**Background**

Hospitals, schools and offices disinfect corridors and rooms at night. Today a worker with a sprayer does it and breathes the mist. Their facility teams want a tracked robot that drives through the cleared building and sprays disinfectant fog to both sides. By day it is parked in public view, so it needs a friendly face.

**Goals**

- Fog at 1 to 2 litres an hour, reaching 0.5 m to each side, with adjustable direction.
- At least 25 litres of liquid, so that one filling lasts a week of nightly runs.
- Payload 50 kg, liquid included.
- Two hours on a charge, at 3 km/h.
- Full-load travel on 15 degree ramps and over 40 mm cable covers.
- Find its way alone, and notice obstacles and stair edges ahead and behind.

**Constraints**

- Passes a 900 mm door, turns on the spot in a 1.5 m corridor, and parks under a 700 mm worktop.
- At most 100 kg dry, and liftable with slings.
- A person behind or beside it can stop it by hand. That stop, a remote stop and a lost radio link must halt travel and spray without relying on software.
- A dead robot can be pushed away by one person.
- The liquid is dilute hydrogen peroxide in water. Fog and drips must not reach the electrics.
- It is filled and charged without dismantling.
- 30 robots a year at a middle price; tooling has to pay back at that number.
- The maker is a small machine builder with machining, sheet-metal, welding and assembly shops. Outside firms supply castings, mouldings, printed parts, rubber, gears, coatings and circuit boards.

## Design

## What the building asks of the robot

1. **Mass.** I budget 78 kg dry. A sum over the pieces may end nearer 87 kg, so I work the loads at 87 + 50 = 137 kg, or 1,344 N.
2. **Ramp.** With rolling resistance taken as a tenth of the weight, 15 degrees needs 1,344 × (0.259 + 0.097) = 478 N. On two sprockets of 97 mm pitch radius that is 23 Nm each.
3. **Turning on the spot.** This is the harder case. At a friction of 0.8, the tracks' scrubbing moment is 0.8 × 1,344 × 0.711 / 4 = 191 Nm. Across tracks 590 mm apart that is 324 N, and rolling adds 67 N: 38 Nm at each sprocket, for short spells.

## Fitting everything under 700 mm

4. **Hull between the tracks.** A hull above the tracks could be wider. But the tracks are 222 mm high, the hull 199 mm, and the tanks end 304 mm above the deck: over 720 mm in all. So the hull is a 320 mm wide channel between them, with the battery on its floor.
5. **Two tanks lying lengthwise.** One upright 30 litre tank of the same 234 mm diameter would be about 700 mm tall by itself. Two 15 litre tanks lie side by side, partly over the tracks, and end at 564 mm. Two HDPE saddles carry them and reach nearly from wall to wall, so the load goes to the hull's flanges.
6. **Scanner on the roof.** At 615 mm it is the highest part and looks over the tanks.

## Tracks and drive

7. **Track.** I buy a 210 mm wide rubber track on a steel chain, 80 pitches of 25.4 mm. The sprocket has 24 teeth, which puts the axle at 111 mm. With 20 teeth it would sit at 95 mm, and the 92 mm bell housing would cut into the hull's floor.
8. **Gearmotors.** Two straight units across the hull don't fit: motor, brake and encoder take 147 mm and the bell housing 47 mm, so two sides need 388 mm before any gearbox, against 314 mm inside. Right-angle gearboxes let the motors lie lengthwise. A 350 W motor gives 1.11 Nm at 3,000 rpm; × 32 × 0.85 = 30 Nm rated, with 60 Nm peak.
9. **Shaft.** Gearbox and shaft are joined by an Oldham coupling rated at 40 Nm, 80 peak, so track pull stays out of the gearbox. The 304 shaft runs in a 6205 bearing on each side of the sprocket. The inner one locates it and passes side thrust to the hull; the outer one floats by 1 mm. At 60 Nm the 19 mm stub sees 82 MPa on the 15.5 mm circle left inside its keyway; 304 yields in shear at about 120 MPa, but fatigue at the keyway's notch is still to be worked out.
10. **Wheels.** Acetal drums carry the rubber, and an acetal disc engages or guides the chain. Acetal creeps out of a friction grip, so four steel sleeves take the torque: 60 / 0.034 / 4 = 441 N each, 2.2 MPa on the 20 mm sprocket.
11. **Idler.** It slides 30 mm back to open the track and 20 mm forward. The forward travel takes up 40 mm of the 2,032 mm track, or 2 per cent of wear. One lock bolt clamps the axle to both side plates.
12. **Frame.** Two 30 × 30 × 2 steel tubes cross the hull and end on the outer plates. The outer plate takes half of one side's 672 N. The tanks lie aft, so I let the rear tube bear all of it: 336 N at 305 mm from its bolt is 102 Nm, about 90 MPa at the drilled section.

## Making fog

13. **Air-assisted nozzles.** Liquid leaves a 1.27 mm jet with a 0.5 mm orifice, and air leaves the ring round it. The ring of 0.385 mm² passes about 11 litres of free air a minute at 2 bar. Two use all of the compressor's 22 litres, so there is no reserve: the pressure with both open must be measured, and if it sags, the ring narrowed or a larger compressor bought.
14. **Aim.** Each nozzle swivels 20 degrees up or down by hand and is held by disc springs. A motor would add a sealed drive for a setting that seldom changes.

## Keeping liquid and current apart

15. **Hull seal.** The end plates and flanges are welded in, so the deck's sponge gasket lies on a closed rim. All liquid joints are above the deck, and a folded drip tray lies under the tanks' outlets.
16. **Cab.** A partition separates the computer and display from the compressor, whose cooling air carries fog.
17. **Stop circuit.** The brake release's switch, stop button and radio relay are in series. Opening any of them drops the contactor, shuts the liquid valves and cuts the brakes' supply, so the brakes close unless the release knob holds them off. The 2 Nm brakes give 64 Nm at the sprocket; the ramp asks 17 Nm. The stop button's top is 600 mm high; on a pod 103 mm shorter it would be at 497 mm, low for a standing person. The scanner's beam passes at 608 mm, so a test must show that the button doesn't shade it, and another that the tray's wall, which carries the pod, stands a hard blow from behind.
18. **Power.** The 25.6 V, 40 Ah battery holds 1,024 Wh; 380 W for two hours takes 760 Wh.
19. **Cables and hoses.** Leads pass metal through sealing grommets. Those to nose and cab hang in loops, so that a shell can be drawn off and unplugged. Soft 6 × 4 mm hoses follow the nozzles.

## How 30 a year are made

- **Hull, deck, hatch, brackets:** 5052 sheet, laser-cut and folded where needed, without tools of their own. Hull and deck share 3 mm sheet and one bend radius.
- **Side plates:** 5 mm 6061, laser-cut, with drilled holes for the spigots of tie bars and hull spacers.
- **Housings, hubs, shafts, drums, rollers:** turned, with related seats cut in one chucking where possible.
- **Sprockets and guide discs:** milled from acetal plate.
- **Cab, nose, cowls, face mask, stop pod:** PA12 powder prints, painted. Moulds for these curved shells would not pay back.
- **Window:** acrylic, drawn hot over one raised tool and trimmed square.
- **Nozzle parts:** 316 stainless, because they are wetted.
- **Bought:** tracks, gearmotors, bearings, battery, tanks, pump, compressor, valves, sensors and computer. The spreader beam for lifting is bought too; the model below leaves it out.

## Assembly and service

1. Weld and coat the hull, press in its nuts, and bolt in the cross tubes.
2. Fit the inner housings and inner plates, then the gearmotors and couplings.
3. Build each shaft at the bench, with both bearings pressed on, and slide it in. Add wheels, rollers and outer plates.
4. Wrap the open tracks round, pin, tension and lock them.
5. Fit battery, electronics shelf and wiring; close the deck.
6. Add nose, hatch, compressor, saddles, stop pod, cab and tanks.
7. Leak-test with water and test every stop.

Fuses and controller plugs are under the hatch, but the tanks must come off first. Battery and gearmotors need the deck off; a gearmotor also needs the electronics shelf and its side's track, outer plate, wheel and drive shaft out.

## Check against the brief

| Target | Verdict |
|---|---|
| 900 mm door | Met at 800 mm; the touch edges asked for below make it 850 mm, so driving through is to be tested |
| Turn in 1.5 m | To be tested: 1.26 m circle about its middle with the idlers fully forward, 1.33 m with the touch edges, but full tanks move the pivot aft and widen it; 38 of 60 Nm peak |
| 700 mm worktop | Met: 615 mm |
| 100 kg dry | To be tested: 78 kg budget, perhaps 87 kg |
| Slings | To be tested: on each side a sling in a wear sleeve goes in at one slot of the outer plate and out at the other. Hung straight, it would bear on the rubber, which stands 20 mm out and 52 mm above the slots. A 1.4 m spreader beam comes with the robot and holds the slings 640 mm high, close above the scanner: they lean out 320 mm in 487 mm, so 34 mm at the rubber's edge, 14 mm clear of it. A first lift, just off the floor, must show that the robot hangs level |
| 50 kg payload | To be tested under load; rear cross tube at about 90 MPa |
| 3 km/h | Met: 3.4 km/h at 3,000 rpm |
| 15 degree ramp | Torque met: 23 of 30 Nm; grip to be tested |
| 40 mm cable covers | Clearance met: 50 mm under the lowest screw heads; climbing at full load to be tested |
| Two hours | To be tested; 2.7 hours by the sum |
| 25 litres | Met: two tanks of 15 litres |
| Fog rate, aim and reach | Pump covers 0 to 6 L/h; aim met, 20 degrees up or down; reach to be tested |
| Finding its way, obstacles, edges | Stair edges missed so far, the rest to be tested: scanner, two sonars and a floor sensor at each end. The floor sensors sit on the centreline, only 44 mm ahead of the front axle and 54 mm behind the rear one, so a track can cross a slanting stair edge unseen: each track end needs its own, and a speed that lets it stop in time has to be set |
| Stops without software | Met in the circuit; to be tested. The button is within arm's reach from behind and beside: 28 mm in from the tracks' rear ends, 400 mm from their outer sides |
| Pushing when dead | Cables release both brakes; push force to be tested |
| Fog and drips kept out | To be tested |
| Filling and charging in place | Met: rear filler necks and charge socket |
| Friendly face | Two blue LED eyes behind a tinted window; the buyer has yet to judge them |
| Middle price | Not costed: bought parts, prints and the window's tool have to be priced for 30 a year |

Still open: the tracks are unsprung, so a cable cover's blow goes straight into the frame. The cross tube's 90 MPa holds at rest only; the shock at full load has to be calculated, and if it is too much, the tubes made thicker.

Two more needs are missed so far and must be met before release; the model below has neither remedy yet:

1. Nothing watches the tracks' sides, and the tracks are the foremost and rearmost points. Rooms must be cleared, and each track needs a touch-sensitive edge round its front, outside and rear, at most 25 mm beyond the rubber and wired into the stop circuit; turns and reversing must be slow enough to stop within its give. Its carrier has to be worked out: it must clear the idler's forward travel, the cable covers and the lifting slings, which pass only 14 mm off the rubber, and leave the tension screws within reach.
2. The release knob stays out by itself, so the robot can run away down a ramp. It must become a grip that one person can hold while pushing, and that closes the brakes when let go. Its place, at a height for pushing, and the hand force that opens both brakes have to be worked out.

design.py (build123d, millimetres) builds the pieces and their assembly, and ends with product, the parts list, where each made piece names the folder of its shop programs. Its other words: bodies: what moves as one, the first standing still; joins: how the copies of a body hold; joints: a tree, each at 0 in the pose drawn; stops: copies that meet at the end of a range; couples: gears, screws, belts and cables; rolls: how it runs on the floor; cables: drawn only; order: each copy with the way it comes from, and how far; show: about six seconds of the product at work; along: threaded on before the wire is fixed; carries: the load of its use; yearly: how many are made in a year; spec: the ratings, loads, sizes and flows of such a product; drives: what moves each axis; tools: tool points with their payload. Part 1 of 4:

FILE: design.py
"""Tracked disinfection robot: two skid-steered rubber tracks, a cab with a face, two tanks and two fog nozzles."""

import math
from bisect import bisect
from functools import cache
from itertools import accumulate

from build123d import *


SIDES = (-1, 1)
ON_BASE = (Align.CENTER, Align.CENTER, Align.MIN)
HANGING = (Align.CENTER, Align.CENTER, Align.MAX)
CLEAR = {3: 3.4, 4: 4.5, 5: 5.5, 6: 6.6, 8: 9}  # clearance holes
COARSE = {3: 0.5, 4: 0.7, 5: 0.8, 6: 1, 8: 1.25}  # thread pitches
POINT = math.tan(math.radians(20))  # depth of a 140 degree drill point, per mm of radius
LEAD = 0.5  # lead-in chamfer
WASHER_T, HEAVY_WASHER_T = 1.6, 3
K6, SLIDE_FIT, SLIP = 0.008, 0.01, 0.04  # on the diameter: oversize of a turning bearing seat, undersize of a fixed one, and of a spigot
H7, N7, PLASTIC_PRESS = 0.015, 0.02, 0.1  # oversize of a bore that a bearing slides in; undersize of one that it is pressed into, in aluminium and in acetal
END_PLAY, FLOAT = 0.2, 1  # along an axle: beside a spacer, and beside the bearing that floats
TIE_THREAD, ROD_THREAD, AXLE_THREAD, SHAFT_THREAD, BELL_THREAD, STOP_THREAD = 24, 16, 21, 20, 18, 18  # depths of blind threads


def ring(radius, count, first=0):
    """Points evenly spaced on a circle."""
    return [(radius * math.cos(a), radius * math.sin(a)) for a in (math.radians(first + 360 * k / count) for k in range(count))]


def corners(x, y):
    return [(i * x, j * y) for i in SIDES for j in SIDES]


def spread(at, points):
    return [(at[0] + x, at[1] + y) for x, y in points]


# Tracks
TRACK_X, TRACK_WIDTH = 295, 210
TRACK_PITCH, TRACK_PITCHES, TEETH = 25.4, 80, 24
PITCH_R = TEETH * TRACK_PITCH / (2 * math.pi)
WHEELBASE = (TRACK_PITCHES - TEETH) * TRACK_PITCH / 2
BAND_T, LUG_H = 6, 11
DRUM_R = PITCH_R - BAND_T / 2
AXLE_Y, AXLE_Z = WHEELBASE / 2, PITCH_R + BAND_T / 2 + LUG_H
LUG_COLUMNS, LUG_PITCH, LUG_W, LUG_L, LUG_SWEEP = 3, 33, 24, 13, 6
CHAIN_W, BAR_L, BAR_D, GUIDE_H = 26, 21, 13, 12
TRACK_PIN_D, TRACK_PIN_AT = 3, 4 * TRACK_PITCH  # the joint of the track

# Wheels, measured along their axles from the middle of the track
DISC_T, TOOTH_R, GULLET_R, FLANK_ANGLE = 20, 103, 6.7, 25
DRUM_W, DRUM_BOSS, DRUM_WEB, DRUM_RIM = 60, 4, 8, 5
HUB_D, HUB_FLANGE_D, HUB_FLANGE_T, DRIVE_HUB_END, IDLER_HUB_END = 52, 86, 12, 36, 40
WHEEL_FACE = DISC_T / 2 + DRUM_BOSS + DRUM_WEB
HUB_BACK = WHEEL_FACE + HUB_FLANGE_T
WHEEL_SCREWS, WHEEL_WINDOWS, WHEEL_WINDOW_D, WHEEL_SLEEVE_D, WHEEL_HOLE = ring(34, 4, 45), ring(65, 8, 22.5), 32, 10, 10.2
DRIVE_BEARING, IDLER_BEARING, ROLLER_BEARING = (25, 52, 15), (20, 42, 12), (12, 32, 10)  # 6205, 6004, 6201
ROLLER_D, ROLLER_YS, ROLLER_TREAD, ROLLER_END, ROLLER_WAIST = 80, (-140, 0, 140), (14, 54), 70, 52
ROLLER_Z = AXLE_Z - DRUM_R + ROLLER_D / 2

# Track frames
FRAME_HALF, PLATE_T, PLATE_R = 80, 5, 72
INNER_PLATE_X, OUTER_PLATE_X = TRACK_X - FRAME_HALF - PLATE_T, TRACK_X + FRAME_HALF
PLATE_WINDOWS = [(-115, 125, 110, 72), (-3, 125, 80, 72), (140, 125, 70, 72), (257, 108, 70, 80)]
SLING_SLOTS, SLING_SLOT = [(-110, 135), (130, 135)], (90, 36)
TIES, HULL_SPACERS, TIE_D = [(-205, 165), (200, 165)], [(-240, 165), (235, 165)], 20
SPIGOT_D, SPIGOT_L, SPIGOT_PLAY = 12, 4.5, 0.1
TUBE, TUBE_WALL, TUBE_YS, TUBE_Z, TUBE_BOLT_X, PLUG_L = 30, 2, (-205, 70), 91, 70, 20
TUBE_PLAY, TUBE_SLEEVE_D, TUBE_SLEEVE_HOLE = 0.8, 13, 13.2
TENSION_TRAVEL, TENSION_SPARE = 30, 20  # back, to open the track; forward, to take up 2% of wear
TENSION_SCREW_L, ANCHOR_W, ANCHOR_L, ANCHOR_PITCH, BLOCK_T, TIP_SEAT = 90, 40, 14, 26, 16, (8.5, 4)
AXLE_PIN_L, SLIDER_D, SLIDER_T, IDLER_SPACER_D, SPACER_FOOT = 9, 32, 12, 26, (34, 6)
JACK_OFF, JACK_WALL = 30, 9  # the inner tension screw stands this far off its plate, in the slit between nose and track
ANCHOR_Y = -AXLE_Y + SLIDER_D / 2 + TENSION_TRAVEL + 1 + ANCHOR_L / 2

# Drive line
HOUSING_D, PILOT_D, HOUSING_BORE, HOUSING_SCREWS, GEARBOX_SCREWS = 92, 62, 45, ring(38, 4, 45), ring(38, 4)
GEARBOX_X, GEARBOX_PILOT, MOTOR_DEPTH, MOTOR_SIZE = 110, 50, 48, 80
MOTOR_FACE, MOTOR_L, BRAKE_L, ENCODER_L, GEAR_RATIO = 110, 95, 32, 20, 32
STUB_D, STUB_KEY, HUB_KEY, COLLAR_D = 19, (6, 6, 25, 3.5), (8, 7, 56, 4), 30  # keys to DIN 6885: width, height, length, depth in the shaft
COUPLING_X, COUPLING_L, COUPLING_D, COUPLING_PLAY, SHAFT_X = 114.5, 62, 38, 0.4, 145
OLDHAM_T, OLDHAM_BORE, TENON_W, TENON_H = 8, 26, 8, 5
DOWEL_D, DOWEL_L, DOWEL_AT = 5, 20, ring(38, 1, 112.5)[0]
INNER_BEARING_X, OUTER_BEARING_X, SEAL_W = 189, 362, 7
SHAFT_CLIP, BORE_CLIP = (23.9, 1.3, 1.2, 3), (55, 2.15, 2, -4.7)  # circlips to DIN 471 and 472: the groove's diameter and width, the ring's thickness and reach outward
SHAFT_GROOVE_X, BORE_GROOVE_X = INNER_BEARING_X - SHAFT_CLIP[1], INNER_BEARING_X + DRIVE_BEARING[2]
SHAFT_END = OUTER_BEARING_X + DRIVE_BEARING[2] - 0.5
MOTOR_KEY_X, STUB_KEY_X, CAP_T, CAP_ROOM, COUNTERBORE = 129.5, 160.5, 4, 11, (11, 7)

# Hull and deck, of one sheet thickness and one bend radius
SHEET, BEND_R = 3, 4
HULL_HALF, HULL_Z0, HULL_Z1, HULL_FRONT, HULL_REAR, HULL_FLANGE = 160, 56, 255, -285, 430, 34
FLOOR_Z, GASKET_T, GASKET_GAP, SPACER_D, SPONGE_T = HULL_Z0 + SHEET, 3, 2, 10, 8
DECK_Z = HULL_Z1 + GASKET_GAP + SHEET
DECK_SIDE_SCREWS = [(s * 140, y) for s in SIDES for y in (-240, -35, 180, 392)]
DECK_END_SCREW_X, DECK_END_SCREW_IN = 55, 20
NOSE_SCREWS, REAR_SCREWS = ([(s * DECK_END_SCREW_X, y) for s in SIDES] for y in (HULL_FRONT + DECK_END_SCREW_IN, HULL_REAR - DECK_END_SCREW_IN))
DECK_SCREWS = DECK_SIDE_SCREWS + NOSE_SCREWS + REAR_SCREWS
HATCH_AT, HATCH, HATCH_LAP, HATCH_Z = (0, 211), (228, 294), 20, DECK_Z + GASKET_GAP + SHEET
HATCH_SCREWS = [(x, HATCH_AT[1] + y) for x, y in corners(104, 131) + corners(35, 137) + [(-104, 0), (104, 0)]]
CLINCH_HOLE, SMALL_CLINCH_HOLE, LARGE_CLINCH_HOLE, STANDOFF_HOLE, PANEL_HOLE = 6.4, 5.4, 8.7, 4.2, 22.3
GROMMET_HOLE, SMALL_GROMMET_HOLE, LANE_R, LOOM_D = 32, 12, 7.5, 4
CAB_TABS, CAB_TAB_H, TRAY_FRONT, TRAY_H = (-232, -112), 34, -62, 62
CAB_SCREW_YS, CAB_SCREW_Z = (-218, -172, -126), 281
NOSE_GROMMET, ISOLATOR, SOCKET = (0, 218), (-70, 208), (70, 208)  # x and z
STOP_GROMMET, RELEASE, REAR_SONARS = (0, 218), (0, 160), [(s * 115, 180) for s in SIDES]  # x and z
LEVER_R, LEVER_LEAN = 58, 40  # a brake's release lever, which leans inward
CAB_GROMMET, BAY_GROMMET = (88, -232), (-100, 8)  # x and y

# Battery and electrics
BATTERY, BATTERY_Y, PAD_GAP, CLAMP_W = (220, 225, 160), -67.5, 5.5, 36
BATTERY_Z = FLOOR_Z + SHEET
TERMINAL_X, TERMINAL_Z, TERMINAL_D, TERMINAL_L, LEAD_D = 22, 135, 18, 10, 6
NUT_H, POST_H, POSTS = 6.8, 110, [(s * 112, y) for s in SIDES for y in (110, 285)]
SHELF_HALF, SHELF_YS, SHELF_T = 120, (80, 380), 4
SHELF_Z = FLOOR_Z + POST_H + SHELF_T
EAR_T = 3
FUSE_AT, BUS_AT, DRIVER_AT, CONTACTOR_AT, CONVERTERS_AT, BOARD_AT = (-55, 100), (55, 100), (-45, 160), (-82, 300), [(72, 138), (72, 186)], (17, 286)
BAR_EARS, DRIVER_EARS, CONTACTOR_EARS, CONVERTER_EARS = [(-32, 0), (32, 0)], corners(61, 35), [(0, -30), (0, 30)], [(-34, 0), (34, 0)]
FUSE_BOX_AT, FUSE_BOX_EARS = (0, 222), [(-48, 0), (48, 0)]
BOARD, BOARD_T, BOARD_HOLES, STANDOFF_H = (150, 100), 1.6, corners(70, 45), 8
BOARD_Z = SHELF_Z - SHELF_T + STANDOFF_H
OUTPUTS = {name: (-56 + 14 * k, 42)
           for k, name in enumerate(["contactor", "left brake", "right brake", "compressor", "pump", "left valve", "right valve", "left lamp", "right lamp"])}
INPUTS = {name: (-60 + 12 * k, -42) for k, name in enumerate(["left sonar", "right sonar", "edge", "rear edge", "left rear sonar", "right rear sonar",
                                                              "left level", "right level", "pressure", "driver", "computer"])}
BOARD_SUPPLY, BOARD_STOP, BOARD_RADIO = (-68, -18), (-68, 18), (68, 10)
BRACKET_AT, BRACKET_W, BRACKET_H, BRACKET_FOOT, BRACKET_EARS = (-30, -252), 150, 170, 36, [(-64, 24), (64, 24)]
COMPUTER_AT, COMPUTER_HOLES, MODULES_AT, MODULE_HOLES = (0, 75), corners(43, 29), [(-38, 145), (38, 145)], [(-15, 0), (15, 0)]

# Skin. Cab rows: height, half width, front, rear, fullness of the front corners
WALL = 3
CAB_WIDEST, CAB_REAR = 34, -70
CAB_ROWS = [(262, 165, -322, CAB_REAR, 7), (330, 168, -324, CAB_REAR, 7), (420, 169, -321, CAB_REAR, 7), (480, 168, -313, CAB_REAR, 6.5),
            (515, 165, -301, CAB_REAR, 6), (545, 158, -281, -71, 5.5), (570, 146, -255, -76, 5), (586, 129, -229, -88, 4.5),
            (594, 108, -208, -104, 4), (597, 80, -190, -122, 3.5)]
WINDOW_W, WINDOW_Z0, WINDOW_Z1, WINDOW_FULL = 284, 282, 548, 5.5
PANE_T, PANE_SEAT, PANE_LAP, PANE_BACK, MASK_T, MASK_RIM, BOND = 1.5, WALL + 2.1, 5, -262, 2, 7, 0.1
PANE_SIDE, PANE_SWEEP, PANE_PLAY = -294, (410, 520), 1  # y of the pane's side edges, the heights between which they sweep back, and their room in the mask
EYE_X, EYE_Z, EYE, DISPLAY_Y, DISPLAY_T, DISPLAY_HOLES = 55, 450, (72, 62), -297, 4, corners(100, 37)
SCANNER_Y, SCANNER_Z, SCANNER_D, PLINTH_T, SCANNER_SCREWS = -118, 584, 108, 12, ring(36, 3, -90)
FAN_Z, FAN, FAN_T, FAN_HOLES, FAN_SEAT = 338, 80, 25, corners(35.75, 35.75), 4  # in the rear wall
PARTITION_Y, PARTITION_HALF, PARTITION_TOP, PARTITION_R, PARTITION_LAP, PARTITION_GAP = -200, 159, 588, 75, 8, 0.5
PARTITION_GROMMETS, LEAD_Z = [(-95, 465), (30, 510)], 280
TONGUE_W, TONGUE_L = 150, 28
# Nose rows: height, half width, front, fullness, taper toward the front
NOSE_ROWS = [(61, 140, -438, 3.6, 0), (66, 155, -453, 3.6, 0), (77, 164, -462, 3.6, 0), (98, 168, -465, 3.6, 0), (122, 169, -466, 3.6, 0),
             (129, 167, -463, 3.7, 0.01), (133, 164, -455, 3.8, 0.02), (142, 164, -453, 4, 0.04), (168, 165, -451, 5, 0.12), (184, 166, -445, 7, 0.22),
             (193, 166, -433, 8, 0.23), (220, 166, -390, 8, 0.15), (245, 164, -350, 8, 0.07), (256, 160, -333, 8, 0.04), (260, 153, -324, 8, 0.02)]
SONAR_X, SONAR_Y, SONAR_Z, SONAR_D = 86, -446, 148, 19
LAMP_X, LAMP_Z, LENS, LENS_Y, LAMP_BOARD, LAMP_BOARD_Y, LAMP_HOLES = 57, 88, (46, 17), -454, (66, 22), -444, [(-28, 0), (28, 0)]
EDGE_SENSOR_Y, REAR_EDGE_SENSOR_Y = -400, 410

# Pod of the stop button, on the drip tray's rear wall
STOP_Y, STOP_Z, POD_HALF, POD_FOOT_T, POD_TOP_T = 439, 568, 24, 5, 8  # the button's top is 32 mm higher, at 600
POD_FOOT, POD_KNEE, POD_HEAD, POD_REAR = 272, 335, 410, 462
POD_SCREWS = [(s * 12, z) for s in SIDES for z in (283, 309)]

# Tanks and nozzles
TANK_X, TANK_Z, TANK_R, TANK_FRONT, TANK_BODY, TANK_FOOT, TANK_DOME, TANK_WALL = 122, 447, 117, -5, 385, 40, 45, 1.5
FACET_START, FACET_TILT, FACET_R, NECK_DOWN = 360, 45, 10, 62  # the filler's seat on the rear shoulder
SUMP_Y, SUMP_Z, SUMP_D, SUMP_THREAD, SUMP_STUD = 402, 320, 22, 10, 8  # outlet with an M10 x 1 insert
NECK_D, NECK_BORE, NECK_L, NECK_PITCH, NECK_THREAD = 55, 42, 22, 5, 15  # DIN 51 canister neck
CAP_D, CAP_DEPTH, CAP_TOP, CAP_RIBS, SEAL_D, SEAL_T, SEAL_GAP = 62, 19, 3, 18, 51.5, 2, 1.6
COWL_FRONT, COWL_FLAT_R, COWL_R, COWL_DOME, COWL_L, COWL_SCREWS = CAB_REAR + 0.5, 55, 108, 54, 73, [(-28, 30), (-28, -30), (8, 42)]
NOZZLE_X, NOZZLE_Y, NOZZLE_Z, NOZZLE_D, SLEEVE_L, AIR_CAP_L, NOZZLE_SWING = 160, -42, 436, 20, 73, 9, 20
NOZZLE_POSE = {-1: -15, 1: 0}  # degrees above level, as set by hand
MIXER, MIXER_L, PIVOT_D, PIVOT_L, PIVOT_SINK, LIQUID_PORT, AIR_PORT, CHAMBER_Z, SLEEVE_THREAD = 22, 44, 8, 30, 0.7, 13, 27, 24, 12
SADDLE_YS, SADDLE_T, SADDLE_SCREW_ZS, ROD_D, ROD_Z = (40, 370), 20, (281, 304), 12, 320
MIXER_THREAD, PORT_THREAD, SLEEVE_STUB, SLEEVE_BORE, SLEEVE_SOCKET, SLEEVE_CORE_L = 15.5, 6, 14, 8, 9, 12
AIR_CAP_STUB, AIR_CAP_FLOOR, GUIDE_D, GUIDE_DRILL, GUIDE_FIT, OUTLET, AIR_GAP = 7, 2.3, 7.5, 7.3, 0.03, 1.45, 0.09
LANCE_D, LANCE_BORE, LANCE_L, LANCE_Z, LANCE_SEAT = 4, 2, 96, 17, 4.1
TIP_D, TIP_L, TIP_SOCKET, TIP_BORE_L, TIP_LAND, TIP_FLATS, JET_D, JET_L, ORIFICE = 6, 13.3, 6, 8.8, (1, 7), 6.2, OUTLET - 2 * AIR_GAP, 2.8, 0.5
O_RING, O_RING_SEAT = (13, 1.5), (16, 1.2)  # bore and cord; diameter and depth of its seat
SADDLE_HALF, PILOT, PILOT_DEPTH = HULL_HALF - SHEET - 0.3, 3.5, 26
STRAP_YS, STRAP_W, STRAP_T, BUCKLE_DROP = (74, 330), 25, 1.5, 15
LEVEL_SIZE, LEVEL_REACH = (18, 28, 8), 20  # a level sensor, and the way from its screw to its sensing end
LEVEL_GAP, LEVEL_LEAN = 0.5, 25  # that end faces the tank's wall, this many degrees from its lowest line
LEVEL_AT = spread((TANK_X, TANK_Z), ring(TANK_R + LEVEL_GAP + LEVEL_REACH, 1, -90 - LEVEL_LEAN))[0]

# Air and liquid
HOSE_D, HOSE_BORE, SOCKET_DEPTH, LINE_Z = 6, 4, 8, 278  # 6 x 4 tube in push-in sockets
SHORT_STUD = 4
COMPRESSOR_AT, COMPRESSOR_FEET, MOUNT_H, HEAD_AT, HEAD_W = (-5, -142), corners(65, 38), 15, (40, 92), 56
INTAKE_AT, REGULATOR_AT, SPLITTER_AT, VALVES_AT, PUMP_AT = (-112, -48), (112, -142), (0, -48), [(-58, -5), (58, -5)], (0, 150)
INTAKE_EARS = [(0, 20), (20, 0)]
REGULATOR_EARS, SPLITTER_EARS, VALVE_EARS, PUMP_EARS = [(0, -26), (-24, 0)], [(-28, 0), (0, 18)], [(0, -21), (0, 21)], [(28, 0), (-55, 26)]
STRAINER_Y, TEE_YS, ELBOW_RISE, ELBOW_LEG = 215, (-5, SUMP_Y), 10, 18

SHELF_TAPS = [p for at, ears in [(FUSE_AT, BAR_EARS), (BUS_AT, BAR_EARS), (DRIVER_AT, DRIVER_EARS), (CONTACTOR_AT, CONTACTOR_EARS),
                                 (FUSE_BOX_AT, FUSE_BOX_EARS), *((at, CONVERTER_EARS) for at in CONVERTERS_AT)] for p in spread(at, ears)]
DECK_NUTS = [p for at, ears in [(BRACKET_AT, BRACKET_EARS), (REGULATOR_AT, REGULATOR_EARS), (SPLITTER_AT, SPLITTER_EARS),
                                (INTAKE_AT, INTAKE_EARS), *((at, VALVE_EARS) for at in VALVES_AT)] for p in spread(at, ears)]
HATCH_NUTS = spread(PUMP_AT, PUMP_EARS)
MOUNTS = spread(COMPRESSOR_AT, COMPRESSOR_FEET)
TUBE_BOLTS = [(s * TUBE_BOLT_X, y) for y in TUBE_YS for s in SIDES]

# ---------------------------------------------------------------- Lofted skins


def quarter(a, b, full, count=8):
    """Evenly spaced points of a superellipse, from (a, 0) to (0, b); full is 2 for an ellipse and 6 for a near square."""
    fine = [Vector(a * abs(math.cos(t)) ** (2 / full), b * math.sin(t) ** (2 / full)) for t in (k * math.pi / 800 for k in range(401))]
    fine[-1] = Vector(0, b)
    run = [0, *accumulate((q - p).length for p, q in zip(fine, fine[1:]))]
    spots = [(bisect(run, s := run[-1] * k / count) - 1, s) for k in range(1, count)]
    return [fine[0], *(fine[i] + (fine[i + 1] - fine[i]) * ((s - run[i]) / (run[i + 1] - run[i])) for i, s in spots), fine[-1]]


def bow(z, half, y, depth, full, taper=0):
    """Half a superellipse at height z, from x = half round to -half; it bulges from y by depth, and narrows by taper on the way."""
    right = [Vector(p.X * (1 - taper * (p.Y / depth) ** 2), p.Y) for p in quarter(half, abs(depth), full)]
    way = math.copysign(1, depth)
    points = [Vector(p.X, y + way * p.Y, z) for p in right] + [Vector(-p.X, y + way * p.Y, z) for p in right[-2::-1]]
    step = (points[1] - points[0]).length
    return Edge.make_spline(points, [Vector(0, way * step, 0), Vector(0, -way * step, 0)], parameters=list(range(len(points))), scale=False)


def even(rows, count):
    """Rows at even steps, on curves that pass through the given ones and never overshoot them."""
    steps = [math.hypot(b[0] - a[0], max(abs(v - u) for u, v in zip(a[1:], b[1:]))) for a, b in zip(rows, rows[1:])]
    rates = [[(v - u) / h for u, v in zip(a, b)] for a, b, h in zip(rows, rows[1:], steps)]
    slopes = [rates[0], *([2 * p * q / (p + q) if p * q > 0 else 0 for p, q in zip(a, b)] for a, b in zip(rates, rates[1:])), rates[-1]]
    out = []
    for i in range(count):
        s, k = i * sum(steps) / (count - 1), 0
        while k < len(steps) - 1 and s > steps[k]:
            s, k = s - steps[k], k + 1
        t, h = s / steps[k], steps[k]
        out.append([(1 + 2 * t) * (1 - t) ** 2 * a + t * (1 - t) ** 2 * h * p + t * t * (3 - 2 * t) * b + t * t * (t - 1) * h * q
                    for a, b, p, q in zip(rows[k], rows[k + 1], slopes[k], slopes[k + 1])])
    return out


def inset(rows, wall, sides):
    """The rows of the room inside a wall. Each moves in along the normal of the front line; sides lists the other columns that shrink."""
    out = []
    for k, row in enumerate(rows):
        a, b = rows[max(k - 1, 0)], rows[min(k + 1, len(rows) - 1)]
        slope = [(v - u) / (b[0] - a[0]) for u, v in zip(a, b)]
        lean, row = math.atan(slope[2]), list(row)
        row[0] -= wall * math.sin(lean)
        row[2] += wall * math.cos(lean)
        for i in sides:
            row[i] -= wall * (math.hypot(1, slope[i]) + math.sin(lean) * slope[i])
        out.append(row)
    return out


@cache
def cab_body(wall=0):
    """The cab as a solid, or the room that lies that far inside its skin and is open below."""
    rows = inset(even(CAB_ROWS, 30), wall, (1, 3))
    rows[0][0] = CAB_ROWS[0][0] - wall / 3
    mids = [rear - min(CAB_WIDEST, (rear - front) / 2) for _, _, front, rear, _ in rows]
    return Solid.make_loft([Wire([bow(z, half, mid, front - mid, full), bow(z, half, mid, rear - mid, min(full, 5))])
                            for (z, half, front, rear, full), mid in zip(rows, mids)])


@cache
def nose_body(wall=0):
    """The nose as a solid, or the room that lies that far inside its skin."""
    rear = HULL_FRONT - wall
    return Solid.make_loft([Wire([bow(z, half, rear, front - rear, full, taper), Edge.make_line((-half, rear, z), (half, rear, z))])
                            for z, half, front, full, taper in inset(even(NOSE_ROWS, 48), wall, (1,))])


def window_opening():
    """The window's outline, drawn back through the front half of the cab."""
    high, z = (WINDOW_Z1 - WINDOW_Z0) / 2, (WINDOW_Z0 + WINDOW_Z1) / 2
    outline = Wire([bow(0, WINDOW_W / 2, z, way * high, WINDOW_FULL) for way in SIDES])
    return Solid.extrude(Plane.XZ.offset(340) * Face(outline), (0, 125, 0))


def pane_box():
    """The box that the pane is trimmed to."""
    return Solid.make_box(WINDOW_W + 2 * PANE_LAP, 100, WINDOW_Z1 - WINDOW_Z0 + 2 * PANE_LAP, Plane((-WINDOW_W / 2 - PANE_LAP, PANE_BACK - 100, WINDOW_Z0 - PANE_LAP)))


def mask_trim(grow):
    """The pane's side view, grown and drawn across the cab. It meets the skin steeply all round, so the mask's rim has blunt edges."""
    side, back, front, foot, top = PANE_SIDE + grow, PANE_BACK + grow, PANE_BACK - 100, WINDOW_Z0 - PANE_LAP - grow, CAB_ROWS[-1][0]
    with BuildPart() as trim:
        with BuildSketch(Plane.YZ):
            with BuildLine():
                edge = TangentArc((side, PANE_SWEEP[0]), (back, PANE_SWEEP[1]), tangent=(0, 1))
                Polyline(edge @ 1, (back, top), (front, top), (front, foot), (side, foot), edge @ 0)
            make_face()
        extrude(amount=WINDOW_W, both=True)
    return trim.part


# ---------------------------------------------------------------- Sketches and features that pieces share


def half_section(*points):
    """The face that is revolved about z, from corners (radius, height); a third number chamfers that corner."""
    outline = []
    for k, point in enumerate(points):
        here = Vector(point[:2])
        neighbours = [Vector(points[k - 1][:2]), Vector(points[(k + 1) % len(points)][:2])]
        outline += [here + (other - here).normalized() * point[2] for other in neighbours] if len(point) > 2 else [here]
    return Face(Wire.make_polygon([(p.X, 0, p.Y) for p in outline]))


def rounded_path(points, radius):
    """A wire through points, with each corner rounded."""
    points, edges = [Vector(p) for p in points], []
    start = points[0]
    for before, here, after in zip(points, points[1:], points[2:]):
        a, b = (here - before).normalized(), (after - here).normalized()
        run = radius * math.tan(math.radians(a.get_angle(b)) / 2)
        edges += [Edge.make_line(start, here - a * run), Edge.make_tangent_arc(here - a * run, a, start := here + b * run)]
    return Wire([*edges, Edge.make_line(start, points[-1])])


def bent_section(*points):
    """The section of a folded sheet, from the corners of its middle line."""
    middle, rims = rounded_path(points, BEND_R + SHEET / 2).edges(), []
    for side in SIDES:
        for edge in middle:
            a, b, c = (edge @ t + Vector(0, 0, side * SHEET / 2).cross(edge % t) for t in (0, 0.5, 1))
            rims.append(Edge.make_line(a, c) if edge.geom_type == GeomType.LINE else Edge.make_three_point_arc(a, b, c))
    count = len(middle)
    return Face(Wire([*rims, Edge.make_line(rims[0] @ 0, rims[count] @ 0), Edge.make_line(rims[count - 1] @ 1, rims[-1] @ 1)]))


def tap_hole(d, depth):
    """A blind tapped hole down from z = 0, with the drill's run-out under the thread."""
    core, drilled = (d - COARSE[d]) / 2, depth + 3 * COARSE[d]
    return Solid.revolve(half_section((0, 0), (d / 2, 0), (d / 2, -depth), (core, -depth), (core, -drilled), (0, -drilled - core * POINT)), 360, Axis.Z)


def drill_hole(d, depth):
    """A blind drilled hole down from z = 0."""
    return Solid.revolve(half_section((0, 0), (d / 2, 0), (d / 2, -depth), (0, -depth - d / 2 * POINT)), 360, Axis.Z)


def push_in(through):
    """A socket for 6 x 4 tube down from z = 0, and the passage behind it."""
    return Solid.revolve(half_section((0, 0), (HOSE_D / 2, 0), (HOSE_D / 2, -SOCKET_DEPTH), (1.5, -SOCKET_DEPTH), (1.5, -through), (0, -through)), 360, Axis.Z)


def facing(at, way):
    """A place whose z axis points that way."""
    return Plane(at, z_dir=way).location


def key_seat(shaft_d, key, z):
    """The plane of a keyway's floor, on the +x side of a shaft."""
    return Plane((shaft_d / 2 - key[3], 0, z), x_dir=(0, 0, 1), z_dir=(1, 0, 0))


def keyway_top(shaft_d, key):
    return shaft_d / 2 - key[3] + key[1] + 0.3


def clip_groove(seat, clip, z):
    """Corners of a circlip's groove in a seat of that radius, from z upward."""
    return [(seat, z), (clip[0] / 2, z), (clip[0] / 2, z + clip[1]), (seat, z + clip[1])]


# ---------------------------------------------------------------- Hull


def make_hull():
    """A channel with two inturned flanges; the bulkheads and end flanges are TIG welded to its ends, with unbroken seams."""
    x, z0, z1 = HULL_HALF - SHEET / 2, HULL_Z0 + SHEET / 2, HULL_Z1 - SHEET / 2
    lip = HULL_HALF - HULL_FLANGE
    with BuildPart() as hull:
        section = Plane.XZ.offset(-HULL_FRONT - SHEET) * bent_section((-lip, z1), (-x, z1), (-x, z0), (x, z0), (x, z1), (lip, z1))
        extrude(section, HULL_REAR - HULL_FRONT - 2 * SHEET, dir=(0, 1, 0))
        with BuildSketch(Plane.YZ):
            with Locations((AXLE_Y, AXLE_Z)):
                Circle(PILOT_D / 2 + 0.1)
                with Locations(*HOUSING_SCREWS):
                    Circle(CLEAR[6] / 2)
            with Locations(*[(y, TUBE_Z) for y in TUBE_YS]):
                RectangleRounded(TUBE + TUBE_PLAY, TUBE + TUBE_PLAY, 3)
            with Locations(*HULL_SPACERS):
                Circle(LARGE_CLINCH_HOLE / 2)
        extrude(amount=HULL_HALF, both=True, mode=Mode.SUBTRACT)
        with Locations(*[rear_axle(s, HULL_HALF) * Pos(*DOWEL_AT) for s in SIDES]):
            Hole(DOWEL_D / 2 + 0.15, SHEET)
        for points, d, z in ((TUBE_BOLTS, CLEAR[8], HULL_Z0), (POSTS, CLEAR[5], HULL_Z0), (NOSE_SCREWS, CLINCH_HOLE, HULL_Z0),
                             ([(0, REAR_EDGE_SENSOR_Y)], SONAR_D + 0.6, HULL_Z0), (DECK_SIDE_SCREWS, CLINCH_HOLE, HULL_Z1 - SHEET)):
            with Locations(*[(*p, z) for p in points]):
                Cylinder(d / 2, SHEET, align=ON_BASE, mode=Mode.SUBTRACT)
    return hull.part


def bulkhead(holes):
    """A flat end plate that covers the hull's whole section, outside face on y = 0. holes: x, z and diameter."""
    with BuildPart() as plate:
        with BuildSketch(Plane.XZ):
            with Locations((0, (HULL_Z0 + HULL_Z1) / 2)):
                RectangleRounded(2 * HULL_HALF, HULL_Z1 - HULL_Z0, BEND_R + SHEET)
            for x, z, d in holes:
                with Locations((x, z)):
                    Circle(d / 2, mode=Mode.SUBTRACT)
        extrude(amount=-SHEET)
    return plate.part


def make_front_bulkhead():
    return bulkhead([(*NOSE_GROMMET, GROMMET_HOLE)])


def make_rear_bulkhead():
    return bulkhead([*((*at, PANEL_HOLE) for at in (ISOLATOR, SOCKET, RELEASE)), (*STOP_GROMMET, SMALL_GROMMET_HOLE), *((*at, SONAR_D + 0.6) for at in REAR_SONARS)])


def make_end_flange():
    """Welded in behind a bulkhead, from one flange of the hull to the other, and dressed flush: the deck's gasket lies on a closed rim."""
    with BuildPart() as flange:
        with BuildSketch():
            with Locations((0, SHEET)):
                Rectangle(2 * (HULL_HALF - HULL_FLANGE), HULL_FLANGE - SHEET, align=(Align.CENTER, Align.MIN))
            with Locations(*[(s * DECK_END_SCREW_X, DECK_END_SCREW_IN) for s in SIDES]):
                Circle(CLINCH_HOLE / 2, mode=Mode.SUBTRACT)
        extrude(amount=-SHEET)
    return flange.part


def make_deck():
    """The hull's lid, top face on z = 0. Its rear is folded up into a drip tray that drains at the corners; two tabs carry the cab."""
    flat, rear = HULL_HALF - BEND_R - SHEET - 2, HULL_REAR - BEND_R - SHEET - 2
    x, z = HULL_HALF - SHEET / 2, -SHEET / 2
    with BuildPart() as deck:
        with BuildSketch(Plane.XY.offset(-SHEET)) as plan:
            with Locations((0, HULL_FRONT)):
                Rectangle(2 * flat, rear - HULL_FRONT, align=(Align.CENTER, Align.MIN))
            fillet(plan.vertices().group_by(Axis.Y)[0], 6)
            with Locations(HATCH_AT):
                RectangleRounded(HATCH[0] - 2 * HATCH_LAP, HATCH[1] - 2 * HATCH_LAP, 10, mode=Mode.SUBTRACT)
        extrude(amount=SHEET)
        for s in SIDES:
            for (y0, y1), high in ((CAB_TABS, CAB_TAB_H), ((TRAY_FRONT, rear - 4), TRAY_H)):
                extrude(Plane.XZ.offset(-y0) * bent_section((s * flat, z), (s * x, z), (s * x, high)), y1 - y0, dir=(0, 1, 0))
        extrude(Plane.YZ * bent_section((rear, z), (HULL_REAR - SHEET / 2, z), (HULL_REAR - SHEET / 2, TRAY_H)), flat - 4, both=True)
        for points, d in ((DECK_SCREWS, CLEAR[5]), (DECK_NUTS, SMALL_CLINCH_HOLE), (MOUNTS + HATCH_SCREWS, CLINCH_HOLE),
                          ((CAB_GROMMET, BAY_GROMMET), GROMMET_HOLE)):
            with Locations(*points):
                Hole(d / 2, SHEET)
        with BuildSketch(Plane.YZ):
            with Locations(*[(y, CAB_SCREW_Z - DECK_Z) for y in CAB_SCREW_YS]):
                Circle(CLINCH_HOLE / 2)
            with Locations(*[(y, z - DECK_Z) for y in SADDLE_YS for z in SADDLE_SCREW_ZS]):
                Circle(CLEAR[5] / 2)
        extrude(amount=HULL_HALF, both=True, mode=Mode.SUBTRACT)
        with Locations(*[facing((x, HULL_REAR, z - DECK_Z), AFT) for x, z in POD_SCREWS]):
            Hole(CLINCH_HOLE / 2, SHEET)
    return deck.part


def gasket(middle, size, width, screws):
    """Closed-cell sponge, squeezed from 3 mm to 2; a spacer in each hole takes the screw's force."""
    with BuildPart() as frame:
        with BuildSketch():
            with Locations(middle):
                RectangleRounded(*size, 6)
                RectangleRounded(size[0] - 2 * width, size[1] - 2 * width, 6, mode=Mode.SUBTRACT)
            with Locations(*screws):
                Circle(SPACER_D / 2 + 0.2, mode=Mode.SUBTRACT)
        extrude(amount=GASKET_T)
    return frame.part


def make_deck_gasket():
    return gasket((0, (HULL_FRONT + HULL_REAR) / 2), (2 * HULL_HALF - 18, HULL_REAR - HULL_FRONT - 18), HULL_FLANGE - 11, DECK_SCREWS)


def make_hatch_gasket():
    return gasket(HATCH_AT, HATCH, HATCH_LAP, HATCH_SCREWS)


def make_hatch():
    """Opens over the fuses, the contactor and all plugs and screws of the controller when the tanks are lifted off, and carries the pump; top face on z = 0."""
    with BuildPart() as hatch:
        with BuildSketch():
            with Locations(HATCH_AT):
                RectangleRounded(*HATCH, 6)
            for points, d in ((HATCH_SCREWS, CLEAR[5]), (HATCH_NUTS, SMALL_CLINCH_HOLE)):
                with Locations(*points):
                    Circle(d / 2, mode=Mode.SUBTRACT)
        extrude(amount=-SHEET)
    return hatch.part


def make_cross_tube():
    """Where it passes the hull's walls, a bead of polyurethane sealant closes the gap; the bead isn't drawn"""
    with BuildPart() as tube:
        with BuildSketch(Plane.YZ):
            RectangleRounded(TUBE, TUBE, 2 * TUBE_WALL)
            RectangleRounded(TUBE - 2 * TUBE_WALL, TUBE - 2 * TUBE_WALL, TUBE_WALL, mode=Mode.SUBTRACT)
        extrude(amount=OUTER_PLATE_X, both=True)
        with Locations(*[(s * TUBE_BOLT_X, 0) for s in SIDES]):
            Hole(TUBE_SLEEVE_HOLE / 2)
    return tube.part


def make_tube_plug():
    """Welded flush into each end of a cross tube."""
    with BuildPart() as plug:
        with BuildSketch():
            RectangleRounded(TUBE - 2 * TUBE_WALL - 0.4, TUBE - 2 * TUBE_WALL - 0.4, 3)
            Circle(4, mode=Mode.SUBTRACT)
        extrude(amount=-PLUG_L)
    return plug.part


def sleeve(outside, bore, length, edge=0.3):
    with BuildPart() as part:
        revolve(half_section((bore / 2, 0, 0.3), (outside / 2, 0, edge), (outside / 2, length, edge), (bore / 2, length, 0.3)), Axis.Z)
    return part.part


def tapped_bar(d, length, thread, depth):
    """A bar about its middle, tapped at both ends."""
    with BuildPart() as bar:
        revolve(half_section((0, -length / 2), (d / 2, -length / 2, LEAD), (d / 2, length / 2, LEAD), (0, length / 2)), Axis.Z)
        with Locations(*[facing((0, 0, s * length / 2), (0, 0, s)) for s in SIDES]):
            add(tap_hole(thread, depth), mode=Mode.SUBTRACT)
    return bar.part


def make_tube_sleeve():
    """Welded into a cross tube in its chamfers and dressed flush, so that the bolt can't crush the tube."""
    return sleeve(TUBE_SLEEVE_D, CLEAR[8], TUBE, 1.3)


def make_tube_seat():
    return sleeve(24, CLEAR[8], TUBE_Z - TUBE / 2 - BATTERY_Z)


# ---------------------------------------------------------------- Track frames


def side_plate(inner):
    """Drawn flat: x runs along the robot and y up. The cross tubes pass through the inner plate and end on the outer.
    Its edge stays 22 mm off the rubber; slings for lifting or towing go through the outer plate's two slots."""
    with BuildPart() as plate:
        with BuildSketch():
            with Locations((0, AXLE_Z)):
                SlotCenterToCenter(WHEELBASE, 2 * PLATE_R)
            with Locations((AXLE_Y, AXLE_Z)):
                Circle(PILOT_D / 2 + 0.1, mode=Mode.SUBTRACT)
            with Locations((-AXLE_Y + (TENSION_TRAVEL - TENSION_SPARE) / 2, AXLE_Z)):
                SlotCenterToCenter(TENSION_TRAVEL + TENSION_SPARE, IDLER_BEARING[0] + 0.3, mode=Mode.SUBTRACT)
            with Locations(*spread((AXLE_Y, AXLE_Z), HOUSING_SCREWS), *[(y, ROLLER_Z) for y in ROLLER_YS],
                           *[(ANCHOR_Y, AXLE_Z + s * ANCHOR_PITCH / 2) for s in SIDES]):
                Circle(CLEAR[6] / 2, mode=Mode.SUBTRACT)
            with Locations(*TIES, *HULL_SPACERS * inner):
                Circle(SPIGOT_D / 2, mode=Mode.SUBTRACT)
            with Locations(*[(y, TUBE_Z) for y in TUBE_YS]):
                if inner:
                    RectangleRounded(TUBE + TUBE_PLAY, TUBE + TUBE_PLAY, 3, mode=Mode.SUBTRACT)
                else:
                    Circle(CLEAR[8] / 2, mode=Mode.SUBTRACT)
            if inner:
                for y, z, width, height in PLATE_WINDOWS:
                    with Locations((y, z)):
                        RectangleRounded(width, height, 18, mode=Mode.SUBTRACT)
            else:
                with Locations(*SLING_SLOTS):
                    SlotOverall(*SLING_SLOT, mode=Mode.SUBTRACT)
        extrude(amount=PLATE_T)
    return plate.part


def make_inner_plate():
    return side_plate(True)


def make_outer_plate():
    return side_plate(False)


def make_hull_spacer():
    """Its spigot stands in the inner plate; its screw comes from outside, into a clinch nut in the hull's wall."""
    bore, pilot, length = CLEAR[6] / 2, (SPIGOT_D - SPIGOT_PLAY) / 2, INNER_PLATE_X - HULL_HALF
    with BuildPart() as spacer:
        revolve(half_section((bore, 0, 0.3), (TIE_D / 2, 0, LEAD), (TIE_D / 2, length, LEAD), (pilot, length),
                             (pilot, length + SPIGOT_L, LEAD), (bore, length + SPIGOT_L, 0.3)), Axis.Z)
    return spacer.part


def make_tie_bar():
    """Its spigots stand in drilled holes of both side plates, and so line up the drive shaft's two bearings."""
    pilot, end = (SPIGOT_D - SPIGOT_PLAY) / 2, FRAME_HALF + SPIGOT_L
    half = [(TIE_D / 2, FRAME_HALF, LEAD), (pilot, FRAME_HALF), (pilot, end, LEAD), (0, end)]
    with BuildPart() as bar:
        revolve(half_section(*half, *[(r, -z, *edge) for r, z, *edge in half[::-1]]), Axis.Z)
        with Locations(*[facing((0, 0, s * end), (0, 0, s)) for s in SIDES]):
            add(tap_hole(8, TIE_THREAD), mode=Mode.SUBTRACT)
    return bar.part


def make_roller_axle():
    return tapped_bar(ROLLER_BEARING[0] - SLIDE_FIT, 2 * FRAME_HALF, 6, ROD_THREAD)


def make_roller_spacer():
    return sleeve(17, ROLLER_BEARING[0] + 0.2, FRAME_HALF - ROLLER_END - END_PLAY)


def make_road_roller():
    """Twin treads that straddle the track's chain; a 6201 bearing is pressed into each end, between a shoulder and a spacer."""
    seat, floor = (ROLLER_BEARING[1] - PLASTIC_PRESS) / 2, ROLLER_END - ROLLER_BEARING[2]
    near, far = ROLLER_TREAD
    half = [(ROLLER_WAIST / 2, near), (ROLLER_D / 2, near), (ROLLER_D / 2, far, 2), (24, far),
            (24, ROLLER_END, 1), (seat, ROLLER_END, LEAD), (seat, floor), (12.5, floor)]
    with BuildPart() as roller:
        revolve(half_section(*half, *[(r, -z, *edge) for r, z, *edge in half[::-1]]), Axis.Z)
    return roller.part


def make_idler_axle():
    """Slides in the side plates' slots. Its head is the nut of the inner tension screw; one lock bolt in its outer end clamps
    both plates, both spacers, the bearings' inner rings and the sleeve between them."""
    shank, face, end = (IDLER_BEARING[0] - SLIDE_FIT) / 2, -FRAME_HALF - PLATE_T, FRAME_HALF + AXLE_PIN_L
    back = face - JACK_OFF - JACK_WALL
    with BuildPart() as axle:
        revolve(half_section((0, back), (SLIDER_D / 2, back, LEAD), (SLIDER_D / 2, face, LEAD), (shank, face), (shank, end, LEAD), (0, end)), Axis.Z)
        with Locations((0, 0, end)):
            add(tap_hole(8, AXLE_THREAD), mode=Mode.SUBTRACT)
        with Locations(facing((0, 0, face - JACK_OFF), AFT)):
            Hole(4)
    return axle.part


def make_idler_spacer():
    """Its foot, on z = 0, bridges the slot with 230 mm2: 57 MPa under a lock bolt of 13 kN."""
    bore, foot, length = IDLER_BEARING[0] / 2 + 0.1, SPACER_FOOT[0] / 2, FRAME_HALF - IDLER_HUB_END
    with BuildPart() as spacer:
        revolve(half_section((bore, 0, 0.3), (foot, 0, LEAD), (foot, SPACER_FOOT[1], LEAD), (IDLER_SPACER_D / 2, SPACER_FOOT[1]),
                             (IDLER_SPACER_D / 2, length, 0.3), (bore, length, 0.3)), Axis.Z)
    return spacer.part


def make_idler_sleeve():
    """Between the inner rings of the idler's bearings, so that the lock bolt's force passes by the balls."""
    return sleeve(IDLER_SPACER_D, IDLER_BEARING[0] + 0.2, 2 * (IDLER_HUB_END - IDLER_BEARING[2]))


def make_tension_slider():
    """A collar on the idler axle's outer end: the tension screw pushes it along, and the lock bolt clamps it to the side plate."""
    pin, floor = IDLER_BEARING[0] / 2 + 0.1, AXLE_PIN_L - PLATE_T + 1
    with BuildPart() as slider:
        revolve(half_section((pin, 0, LEAD), (SLIDER_D / 2, 0, LEAD), (SLIDER_D / 2, SLIDER_T, LEAD), (CLEAR[8] / 2, SLIDER_T), (CLEAR[8] / 2, floor), (pin, floor)), Axis.Z)
    return slider.part


def make_tension_anchor():
    """The nut of the outer tension screw, on the side plate behind the idler axle."""
    with BuildPart() as anchor:
        with BuildSketch():
            RectangleRounded(ANCHOR_W, ANCHOR_L, 3)
            with Locations(*[(s * ANCHOR_PITCH / 2, 0) for s in SIDES]):
                Circle(3, mode=Mode.SUBTRACT)
        extrude(amount=BLOCK_T)
        with Locations(facing((0, 0, BLOCK_T / 2), (0, 1, 0))):
            Hole(4)
    return anchor.part


def make_tension_stop():
    """Seats the tip of the inner tension screw, whose head looks forward: a long key reaches it from in front of the robot."""
    high = JACK_OFF + BLOCK_T / 2
    with BuildPart() as stop:
        with BuildSketch(Plane.XZ):
            with Locations((0, high / 2)):
                RectangleRounded(ANCHOR_W, high, 2)
        extrude(amount=ANCHOR_L / 2, both=True)
        with Locations(*[facing((s * ANCHOR_PITCH / 2, 0, 0), DOWN) for s in SIDES]):
            add(tap_hole(6, STOP_THREAD), mode=Mode.SUBTRACT)
        with Locations(facing((0, -ANCHOR_L / 2, JACK_OFF), FORE)):
            Hole(TIP_SEAT[0] / 2, TIP_SEAT[1])
    return stop.part


# ---------------------------------------------------------------- Wheels


def wheel_holes():
    """The bore, sleeve holes and windows that drums and discs have in line."""
    with BuildSketch() as holes:
        Circle(HUB_D / 2 + 0.1)
        with Locations(*WHEEL_SCREWS):
            Circle(WHEEL_HOLE / 2)
        with Locations(*WHEEL_WINDOWS):
            Circle(WHEEL_WINDOW_D / 2)
    return holes.sketch


def make_drum():
    """The rubber of the track runs on its rim."""
    bore, web = HUB_D / 2 + 0.1, DRUM_BOSS + DRUM_WEB
    with BuildPart() as drum:
        revolve(half_section((bore, 0, LEAD), (HUB_FLANGE_D / 2, 0), (HUB_FLANGE_D / 2, DRUM_BOSS), (DRUM_R, DRUM_BOSS, 1), (DRUM_R, DRUM_W, 1),
                             (DRUM_R - DRUM_RIM, DRUM_W, 1), (DRUM_R - DRUM_RIM, web, 3), (bore, web, LEAD)), Axis.Z)
        extrude(wheel_holes(), web, mode=Mode.SUBTRACT)
    return drum.part


def make_sprocket():
    flank = math.radians(FLANK_ANGLE)
    x, y, run = PITCH_R - GULLET_R * math.sin(flank), GULLET_R * math.cos(flank), 14
    with BuildSketch() as gullet:
        with BuildLine():
            ThreePointArc((x, -y), (PITCH_R - GULLET_R, 0), (x, y))
            Polyline((x, y), (x + run, y + run * math.tan(flank)), (x + run, -y - run * math.tan(flank)), (x, -y))
        make_face()
    with BuildPart() as sprocket:
        with BuildSketch():
            Circle(TOOTH_R)
            with PolarLocations(0, TEETH):
                add(gullet.sketch, mode=Mode.SUBTRACT)
            add(wheel_holes(), mode=Mode.SUBTRACT)
        extrude(amount=DISC_T / 2, both=True)
    return sprocket.part


def make_guide_disc():
    """Runs between the chain's guide links, and keeps the track on the idler."""
    with BuildPart() as disc:
        with BuildSketch():
            Circle(PITCH_R - BAR_D / 2 - 0.1)
            add(wheel_holes(), mode=Mode.SUBTRACT)
        extrude(amount=DISC_T / 2, both=True)
    return disc.part


def make_wheel_sleeve():
    """The wheel screws clamp it to the hub's flange; it drives the acetal, which would creep out of a friction grip."""
    return sleeve(WHEEL_SLEEVE_D, CLEAR[6], 2 * WHEEL_FACE)


def make_clamp_ring():
    with BuildPart() as clamp:
        with BuildSketch():
            Circle(HUB_FLANGE_D / 2)
            Circle(HUB_D / 2 + 0.25, mode=Mode.SUBTRACT)
            with Locations(*WHEEL_SCREWS):
                Circle(CLEAR[6] / 2, mode=Mode.SUBTRACT)
        extrude(amount=SHEET)
    return clamp.part


def make_drive_hub():
    bore, top = DRIVE_BEARING[0] / 2 + 0.02, keyway_top(DRIVE_BEARING[0], HUB_KEY)
    with BuildPart() as hub:
        revolve(half_section((bore, -HUB_BACK, LEAD), (HUB_FLANGE_D / 2, -HUB_BACK, LEAD), (HUB_FLANGE_D / 2, -WHEEL_FACE, LEAD), (HUB_D / 2, -WHEEL_FACE),
                             (HUB_D / 2, DRIVE_HUB_END, 1), (bore, DRIVE_HUB_END, LEAD)), Axis.Z)
        Box(top, HUB_KEY[0], 100, align=(Align.MIN, Align.CENTER, Align.CENTER), mode=Mode.SUBTRACT)
        with Locations(*WHEEL_SCREWS):
            Hole(3)
    return hub.part

def make_idler_hub():
    seat, floor, end = (IDLER_BEARING[1] - N7) / 2, IDLER_HUB_END - IDLER_BEARING[2], IDLER_HUB_END
    with BuildPart() as hub:
        revolve(half_section((seat, -end, LEAD), (HUB_D / 2, -end, LEAD), (HUB_D / 2, -HUB_BACK), (HUB_FLANGE_D / 2, -HUB_BACK, LEAD),
                             (HUB_FLANGE_D / 2, -WHEEL_FACE, LEAD), (HUB_D / 2, -WHEEL_FACE), (HUB_D / 2, end, 1), (seat, end, LEAD),
                             (seat, floor), (18, floor), (18, -floor), (seat, -floor)), Axis.Z)
        with Locations(*WHEEL_SCREWS):
            Hole(3)
    return hub.part


# ---------------------------------------------------------------- Drive line; z is the distance from the robot's middle


def make_bell_housing():
    """Carries the gearmotor on the hull's wall, round the coupling."""
    wall = HULL_HALF - SHEET
    with BuildPart() as bell:
        revolve(half_section((GEARBOX_PILOT / 2, GEARBOX_X, LEAD), (HOUSING_D / 2, GEARBOX_X, LEAD), (HOUSING_D / 2, wall, LEAD), (PILOT_D / 2, wall, LEAD),
                             (PILOT_D / 2, wall - 4), (GEARBOX_PILOT / 2, wall - 4)), Axis.Z)
        with Locations(*[(*p, wall) for p in GEARBOX_SCREWS]):
            CounterBoreHole(CLEAR[6] / 2, COUNTERBORE[0] / 2, COUNTERBORE[1])
        with Locations(*[(*p, wall) for p in HOUSING_SCREWS]):
            add(tap_hole(6, BELL_THREAD), mode=Mode.SUBTRACT)
        with Locations((*DOWEL_AT, wall)):
            add(drill_hole(DOWEL_D + 0.2, DOWEL_L / 2), mode=Mode.SUBTRACT)
    return bell.part


def make_inner_housing():
    """Holds the lip seal and, between a shoulder and a circlip, the 6205 bearing that locates the shaft, so that the track's side thrust goes into the hull.
    It spaces the inner plate off the hull, and is bedded on liquid gasket. Its spigot and dowel pass through the wall, and locate and clock the bell housing."""
    pilot, seat, start, end = (PILOT_D - SLIP) / 2, (DRIVE_BEARING[1] + H7) / 2, HULL_HALF - 6, INNER_PLATE_X + PLATE_T
    with BuildPart() as housing:
        revolve(half_section((HOUSING_BORE / 2, start, LEAD), (pilot, start, LEAD), (pilot, HULL_HALF), (HOUSING_D / 2, HULL_HALF, LEAD),
                             (HOUSING_D / 2, INNER_PLATE_X, LEAD), (pilot, INNER_PLATE_X), (pilot, end, LEAD), (seat, end, LEAD),
                             *clip_groove(seat, BORE_CLIP, BORE_GROOVE_X)[::-1], (seat, INNER_BEARING_X), (HOUSING_BORE / 2, INNER_BEARING_X)), Axis.Z)
        with Locations(*[(*p, INNER_PLATE_X) for p in HOUSING_SCREWS]):
            Hole(CLEAR[6] / 2)
        with Locations(facing((*DOWEL_AT, HULL_HALF), DOWN)):
            add(drill_hole(DOWEL_D, DOWEL_L / 2 + 1), mode=Mode.SUBTRACT)
    return housing.part


def make_outer_housing():
    """Holds the 6205 bearing that floats, in a plain bore that slides over it."""
    pilot, seat, start, end = (PILOT_D - SLIP) / 2, (DRIVE_BEARING[1] + H7) / 2, OUTER_BEARING_X - 6, OUTER_PLATE_X + PLATE_T - 0.3
    with BuildPart() as housing:
        revolve(half_section((seat, start, LEAD), (HOUSING_D / 2, start, 1), (HOUSING_D / 2, OUTER_PLATE_X, LEAD), (pilot, OUTER_PLATE_X),
                             (pilot, end, LEAD), (seat, end, LEAD)), Axis.Z)
        with Locations(*[(*p, OUTER_PLATE_X) for p in HOUSING_SCREWS]):
            Hole(3)
    return housing.part


def make_bearing_cap():
    pilot, start, face = (DRIVE_BEARING[1] - 0.1) / 2, OUTER_BEARING_X + DRIVE_BEARING[2] + FLOAT, OUTER_PLATE_X + PLATE_T
    with BuildPart() as cap:
        revolve(half_section((0, face + CAP_ROOM), (HOUSING_BORE / 2, face + CAP_ROOM), (HOUSING_BORE / 2, start), (pilot, start, LEAD),
                             (pilot, face), (HOUSING_D / 2, face, LEAD),
                             (HOUSING_D / 2, face + CAP_T, LEAD), (28, face + CAP_T), (28, face + CAP_ROOM + 3, 2), (0, face + CAP_ROOM + 3)), Axis.Z)
        with Locations(*[(*p, face + CAP_T) for p in HOUSING_SCREWS]):
            Hole(CLEAR[6] / 2)
    return cap.part


def make_drive_shaft():
    stub, seat, collar = (STUB_D - 0.03) / 2, (DRIVE_BEARING[0] + K6) / 2, COLLAR_D / 2
    step, first, last = COUPLING_X + COUPLING_L + COUPLING_PLAY, INNER_BEARING_X + DRIVE_BEARING[2], TRACK_X - HUB_BACK
    with BuildPart() as shaft:
        revolve(half_section((0, SHAFT_X), (stub, SHAFT_X, 1), (stub, step), (seat, step, LEAD), *clip_groove(seat, SHAFT_CLIP, SHAFT_GROOVE_X),
                             (seat, first), (collar, first, 0.3), (collar, last, LEAD), (seat, last), (seat, SHAFT_END, 1), (0, SHAFT_END)), Axis.Z)
        for d, key, z in ((STUB_D, STUB_KEY, STUB_KEY_X), (DRIVE_BEARING[0], HUB_KEY, TRACK_X)):
            with BuildSketch(key_seat(d, key, z)):
                SlotOverall(key[2], key[0])
            extrude(amount=key[1], mode=Mode.SUBTRACT)
        with Locations((0, 0, SHAFT_END)):
            add(tap_hole(8, SHAFT_THREAD), mode=Mode.SUBTRACT)
    return shaft.part


def make_drive_spacer():
    return sleeve(32, DRIVE_BEARING[0] + 0.2, OUTER_BEARING_X - TRACK_X - DRIVE_HUB_END)


def make_end_washer():
    with BuildPart() as washer:
        with BuildSketch():
            Circle(16)
            Circle(CLEAR[8] / 2, mode=Mode.SUBTRACT)
        extrude(amount=SHEET)
    return washer.part


# ---------------------------------------------------------------- Brackets inside


def make_battery_tray():
    """Lies under the tube seats; its lips keep the battery from sliding sideways."""
    x, length = BATTERY[0] / 2 + 0.5 + SHEET / 2, TUBE_YS[1] - TUBE_YS[0] + 32
    with BuildPart() as tray:
        extrude(Plane.XZ * bent_section((-x, 16), (-x, SHEET / 2), (x, SHEET / 2), (x, 16)), length / 2, both=True)
        with BuildSketch():
            with Locations(*[(x, y - BATTERY_Y) for x, y in TUBE_BOLTS]):
                Circle(CLEAR[8] / 2)
            RectangleRounded(150, 170, 20)
        extrude(amount=SHEET, mode=Mode.SUBTRACT)
    return tray.part


def make_battery_clamp():
    """A strap over the battery, bolted to both cross tubes."""
    top = BATTERY_Z + BATTERY[2] + PAD_GAP - (TUBE_Z + TUBE / 2 + NUT_H) + SHEET / 2
    y, bolt = BATTERY[1] / 2 + 1.5 + SHEET / 2, (TUBE_YS[1] - TUBE_YS[0]) / 2
    with BuildPart() as clamp:
        extrude(Plane.YZ * bent_section((-bolt - 14, SHEET / 2), (-y, SHEET / 2), (-y, top), (y, top), (y, SHEET / 2), (bolt + 14, SHEET / 2)), CLAMP_W / 2, both=True)
        with Locations(*[(0, s * bolt, SHEET) for s in SIDES]):
            Hole(CLEAR[8] / 2, SHEET)
    return clamp.part


def make_battery_pad():
    """Sponge, squeezed from 8 mm to 5.5."""
    with BuildPart() as pad:
        with BuildSketch():
            RectangleRounded(CLAMP_W - 2, BATTERY[1] - 25, 3)
        extrude(amount=-SPONGE_T)
    return pad.part


def make_shelf():
    """Carries the power parts and the controller over the motors, top face on z = 0."""
    with BuildPart() as shelf:
        with BuildSketch():
            with Locations((0, sum(SHELF_YS) / 2)):
                RectangleRounded(2 * SHELF_HALF, SHELF_YS[1] - SHELF_YS[0], 6)
            for points, d in ((POSTS, CLEAR[5]), (SHELF_TAPS, 4), (spread(BOARD_AT, BOARD_HOLES), STANDOFF_HOLE)):
                with Locations(*points):
                    Circle(d / 2, mode=Mode.SUBTRACT)
        extrude(amount=-SHELF_T)
    return shelf.part


def make_computer_bracket():
    with BuildPart() as bracket:
        extrude(Plane.YZ * bent_section((-SHEET / 2, BRACKET_H), (-SHEET / 2, SHEET / 2), (BRACKET_FOOT, SHEET / 2)), BRACKET_W / 2, both=True)
        with Locations(*[(*p, SHEET) for p in BRACKET_EARS]):
            Hole(CLEAR[4] / 2, SHEET)
        with BuildSketch(Plane.XZ):
            with Locations(*spread(COMPUTER_AT, COMPUTER_HOLES), *[p for at in MODULES_AT for p in spread(at, MODULE_HOLES)]):
                Circle(CLEAR[3] / 2)
        extrude(amount=SHEET, mode=Mode.SUBTRACT)
    return bracket.part


def circuit_board(size, holes):
    with BuildPart() as board:
        with BuildSketch():
            RectangleRounded(*size, 2)
            with Locations(*holes):
                Circle(1.6, mode=Mode.SUBTRACT)
        extrude(amount=BOARD_T)
    return board.part


def make_controller_board():
    return circuit_board(BOARD, BOARD_HOLES)


def make_lamp_board():
    return circuit_board(LAMP_BOARD, LAMP_HOLES)
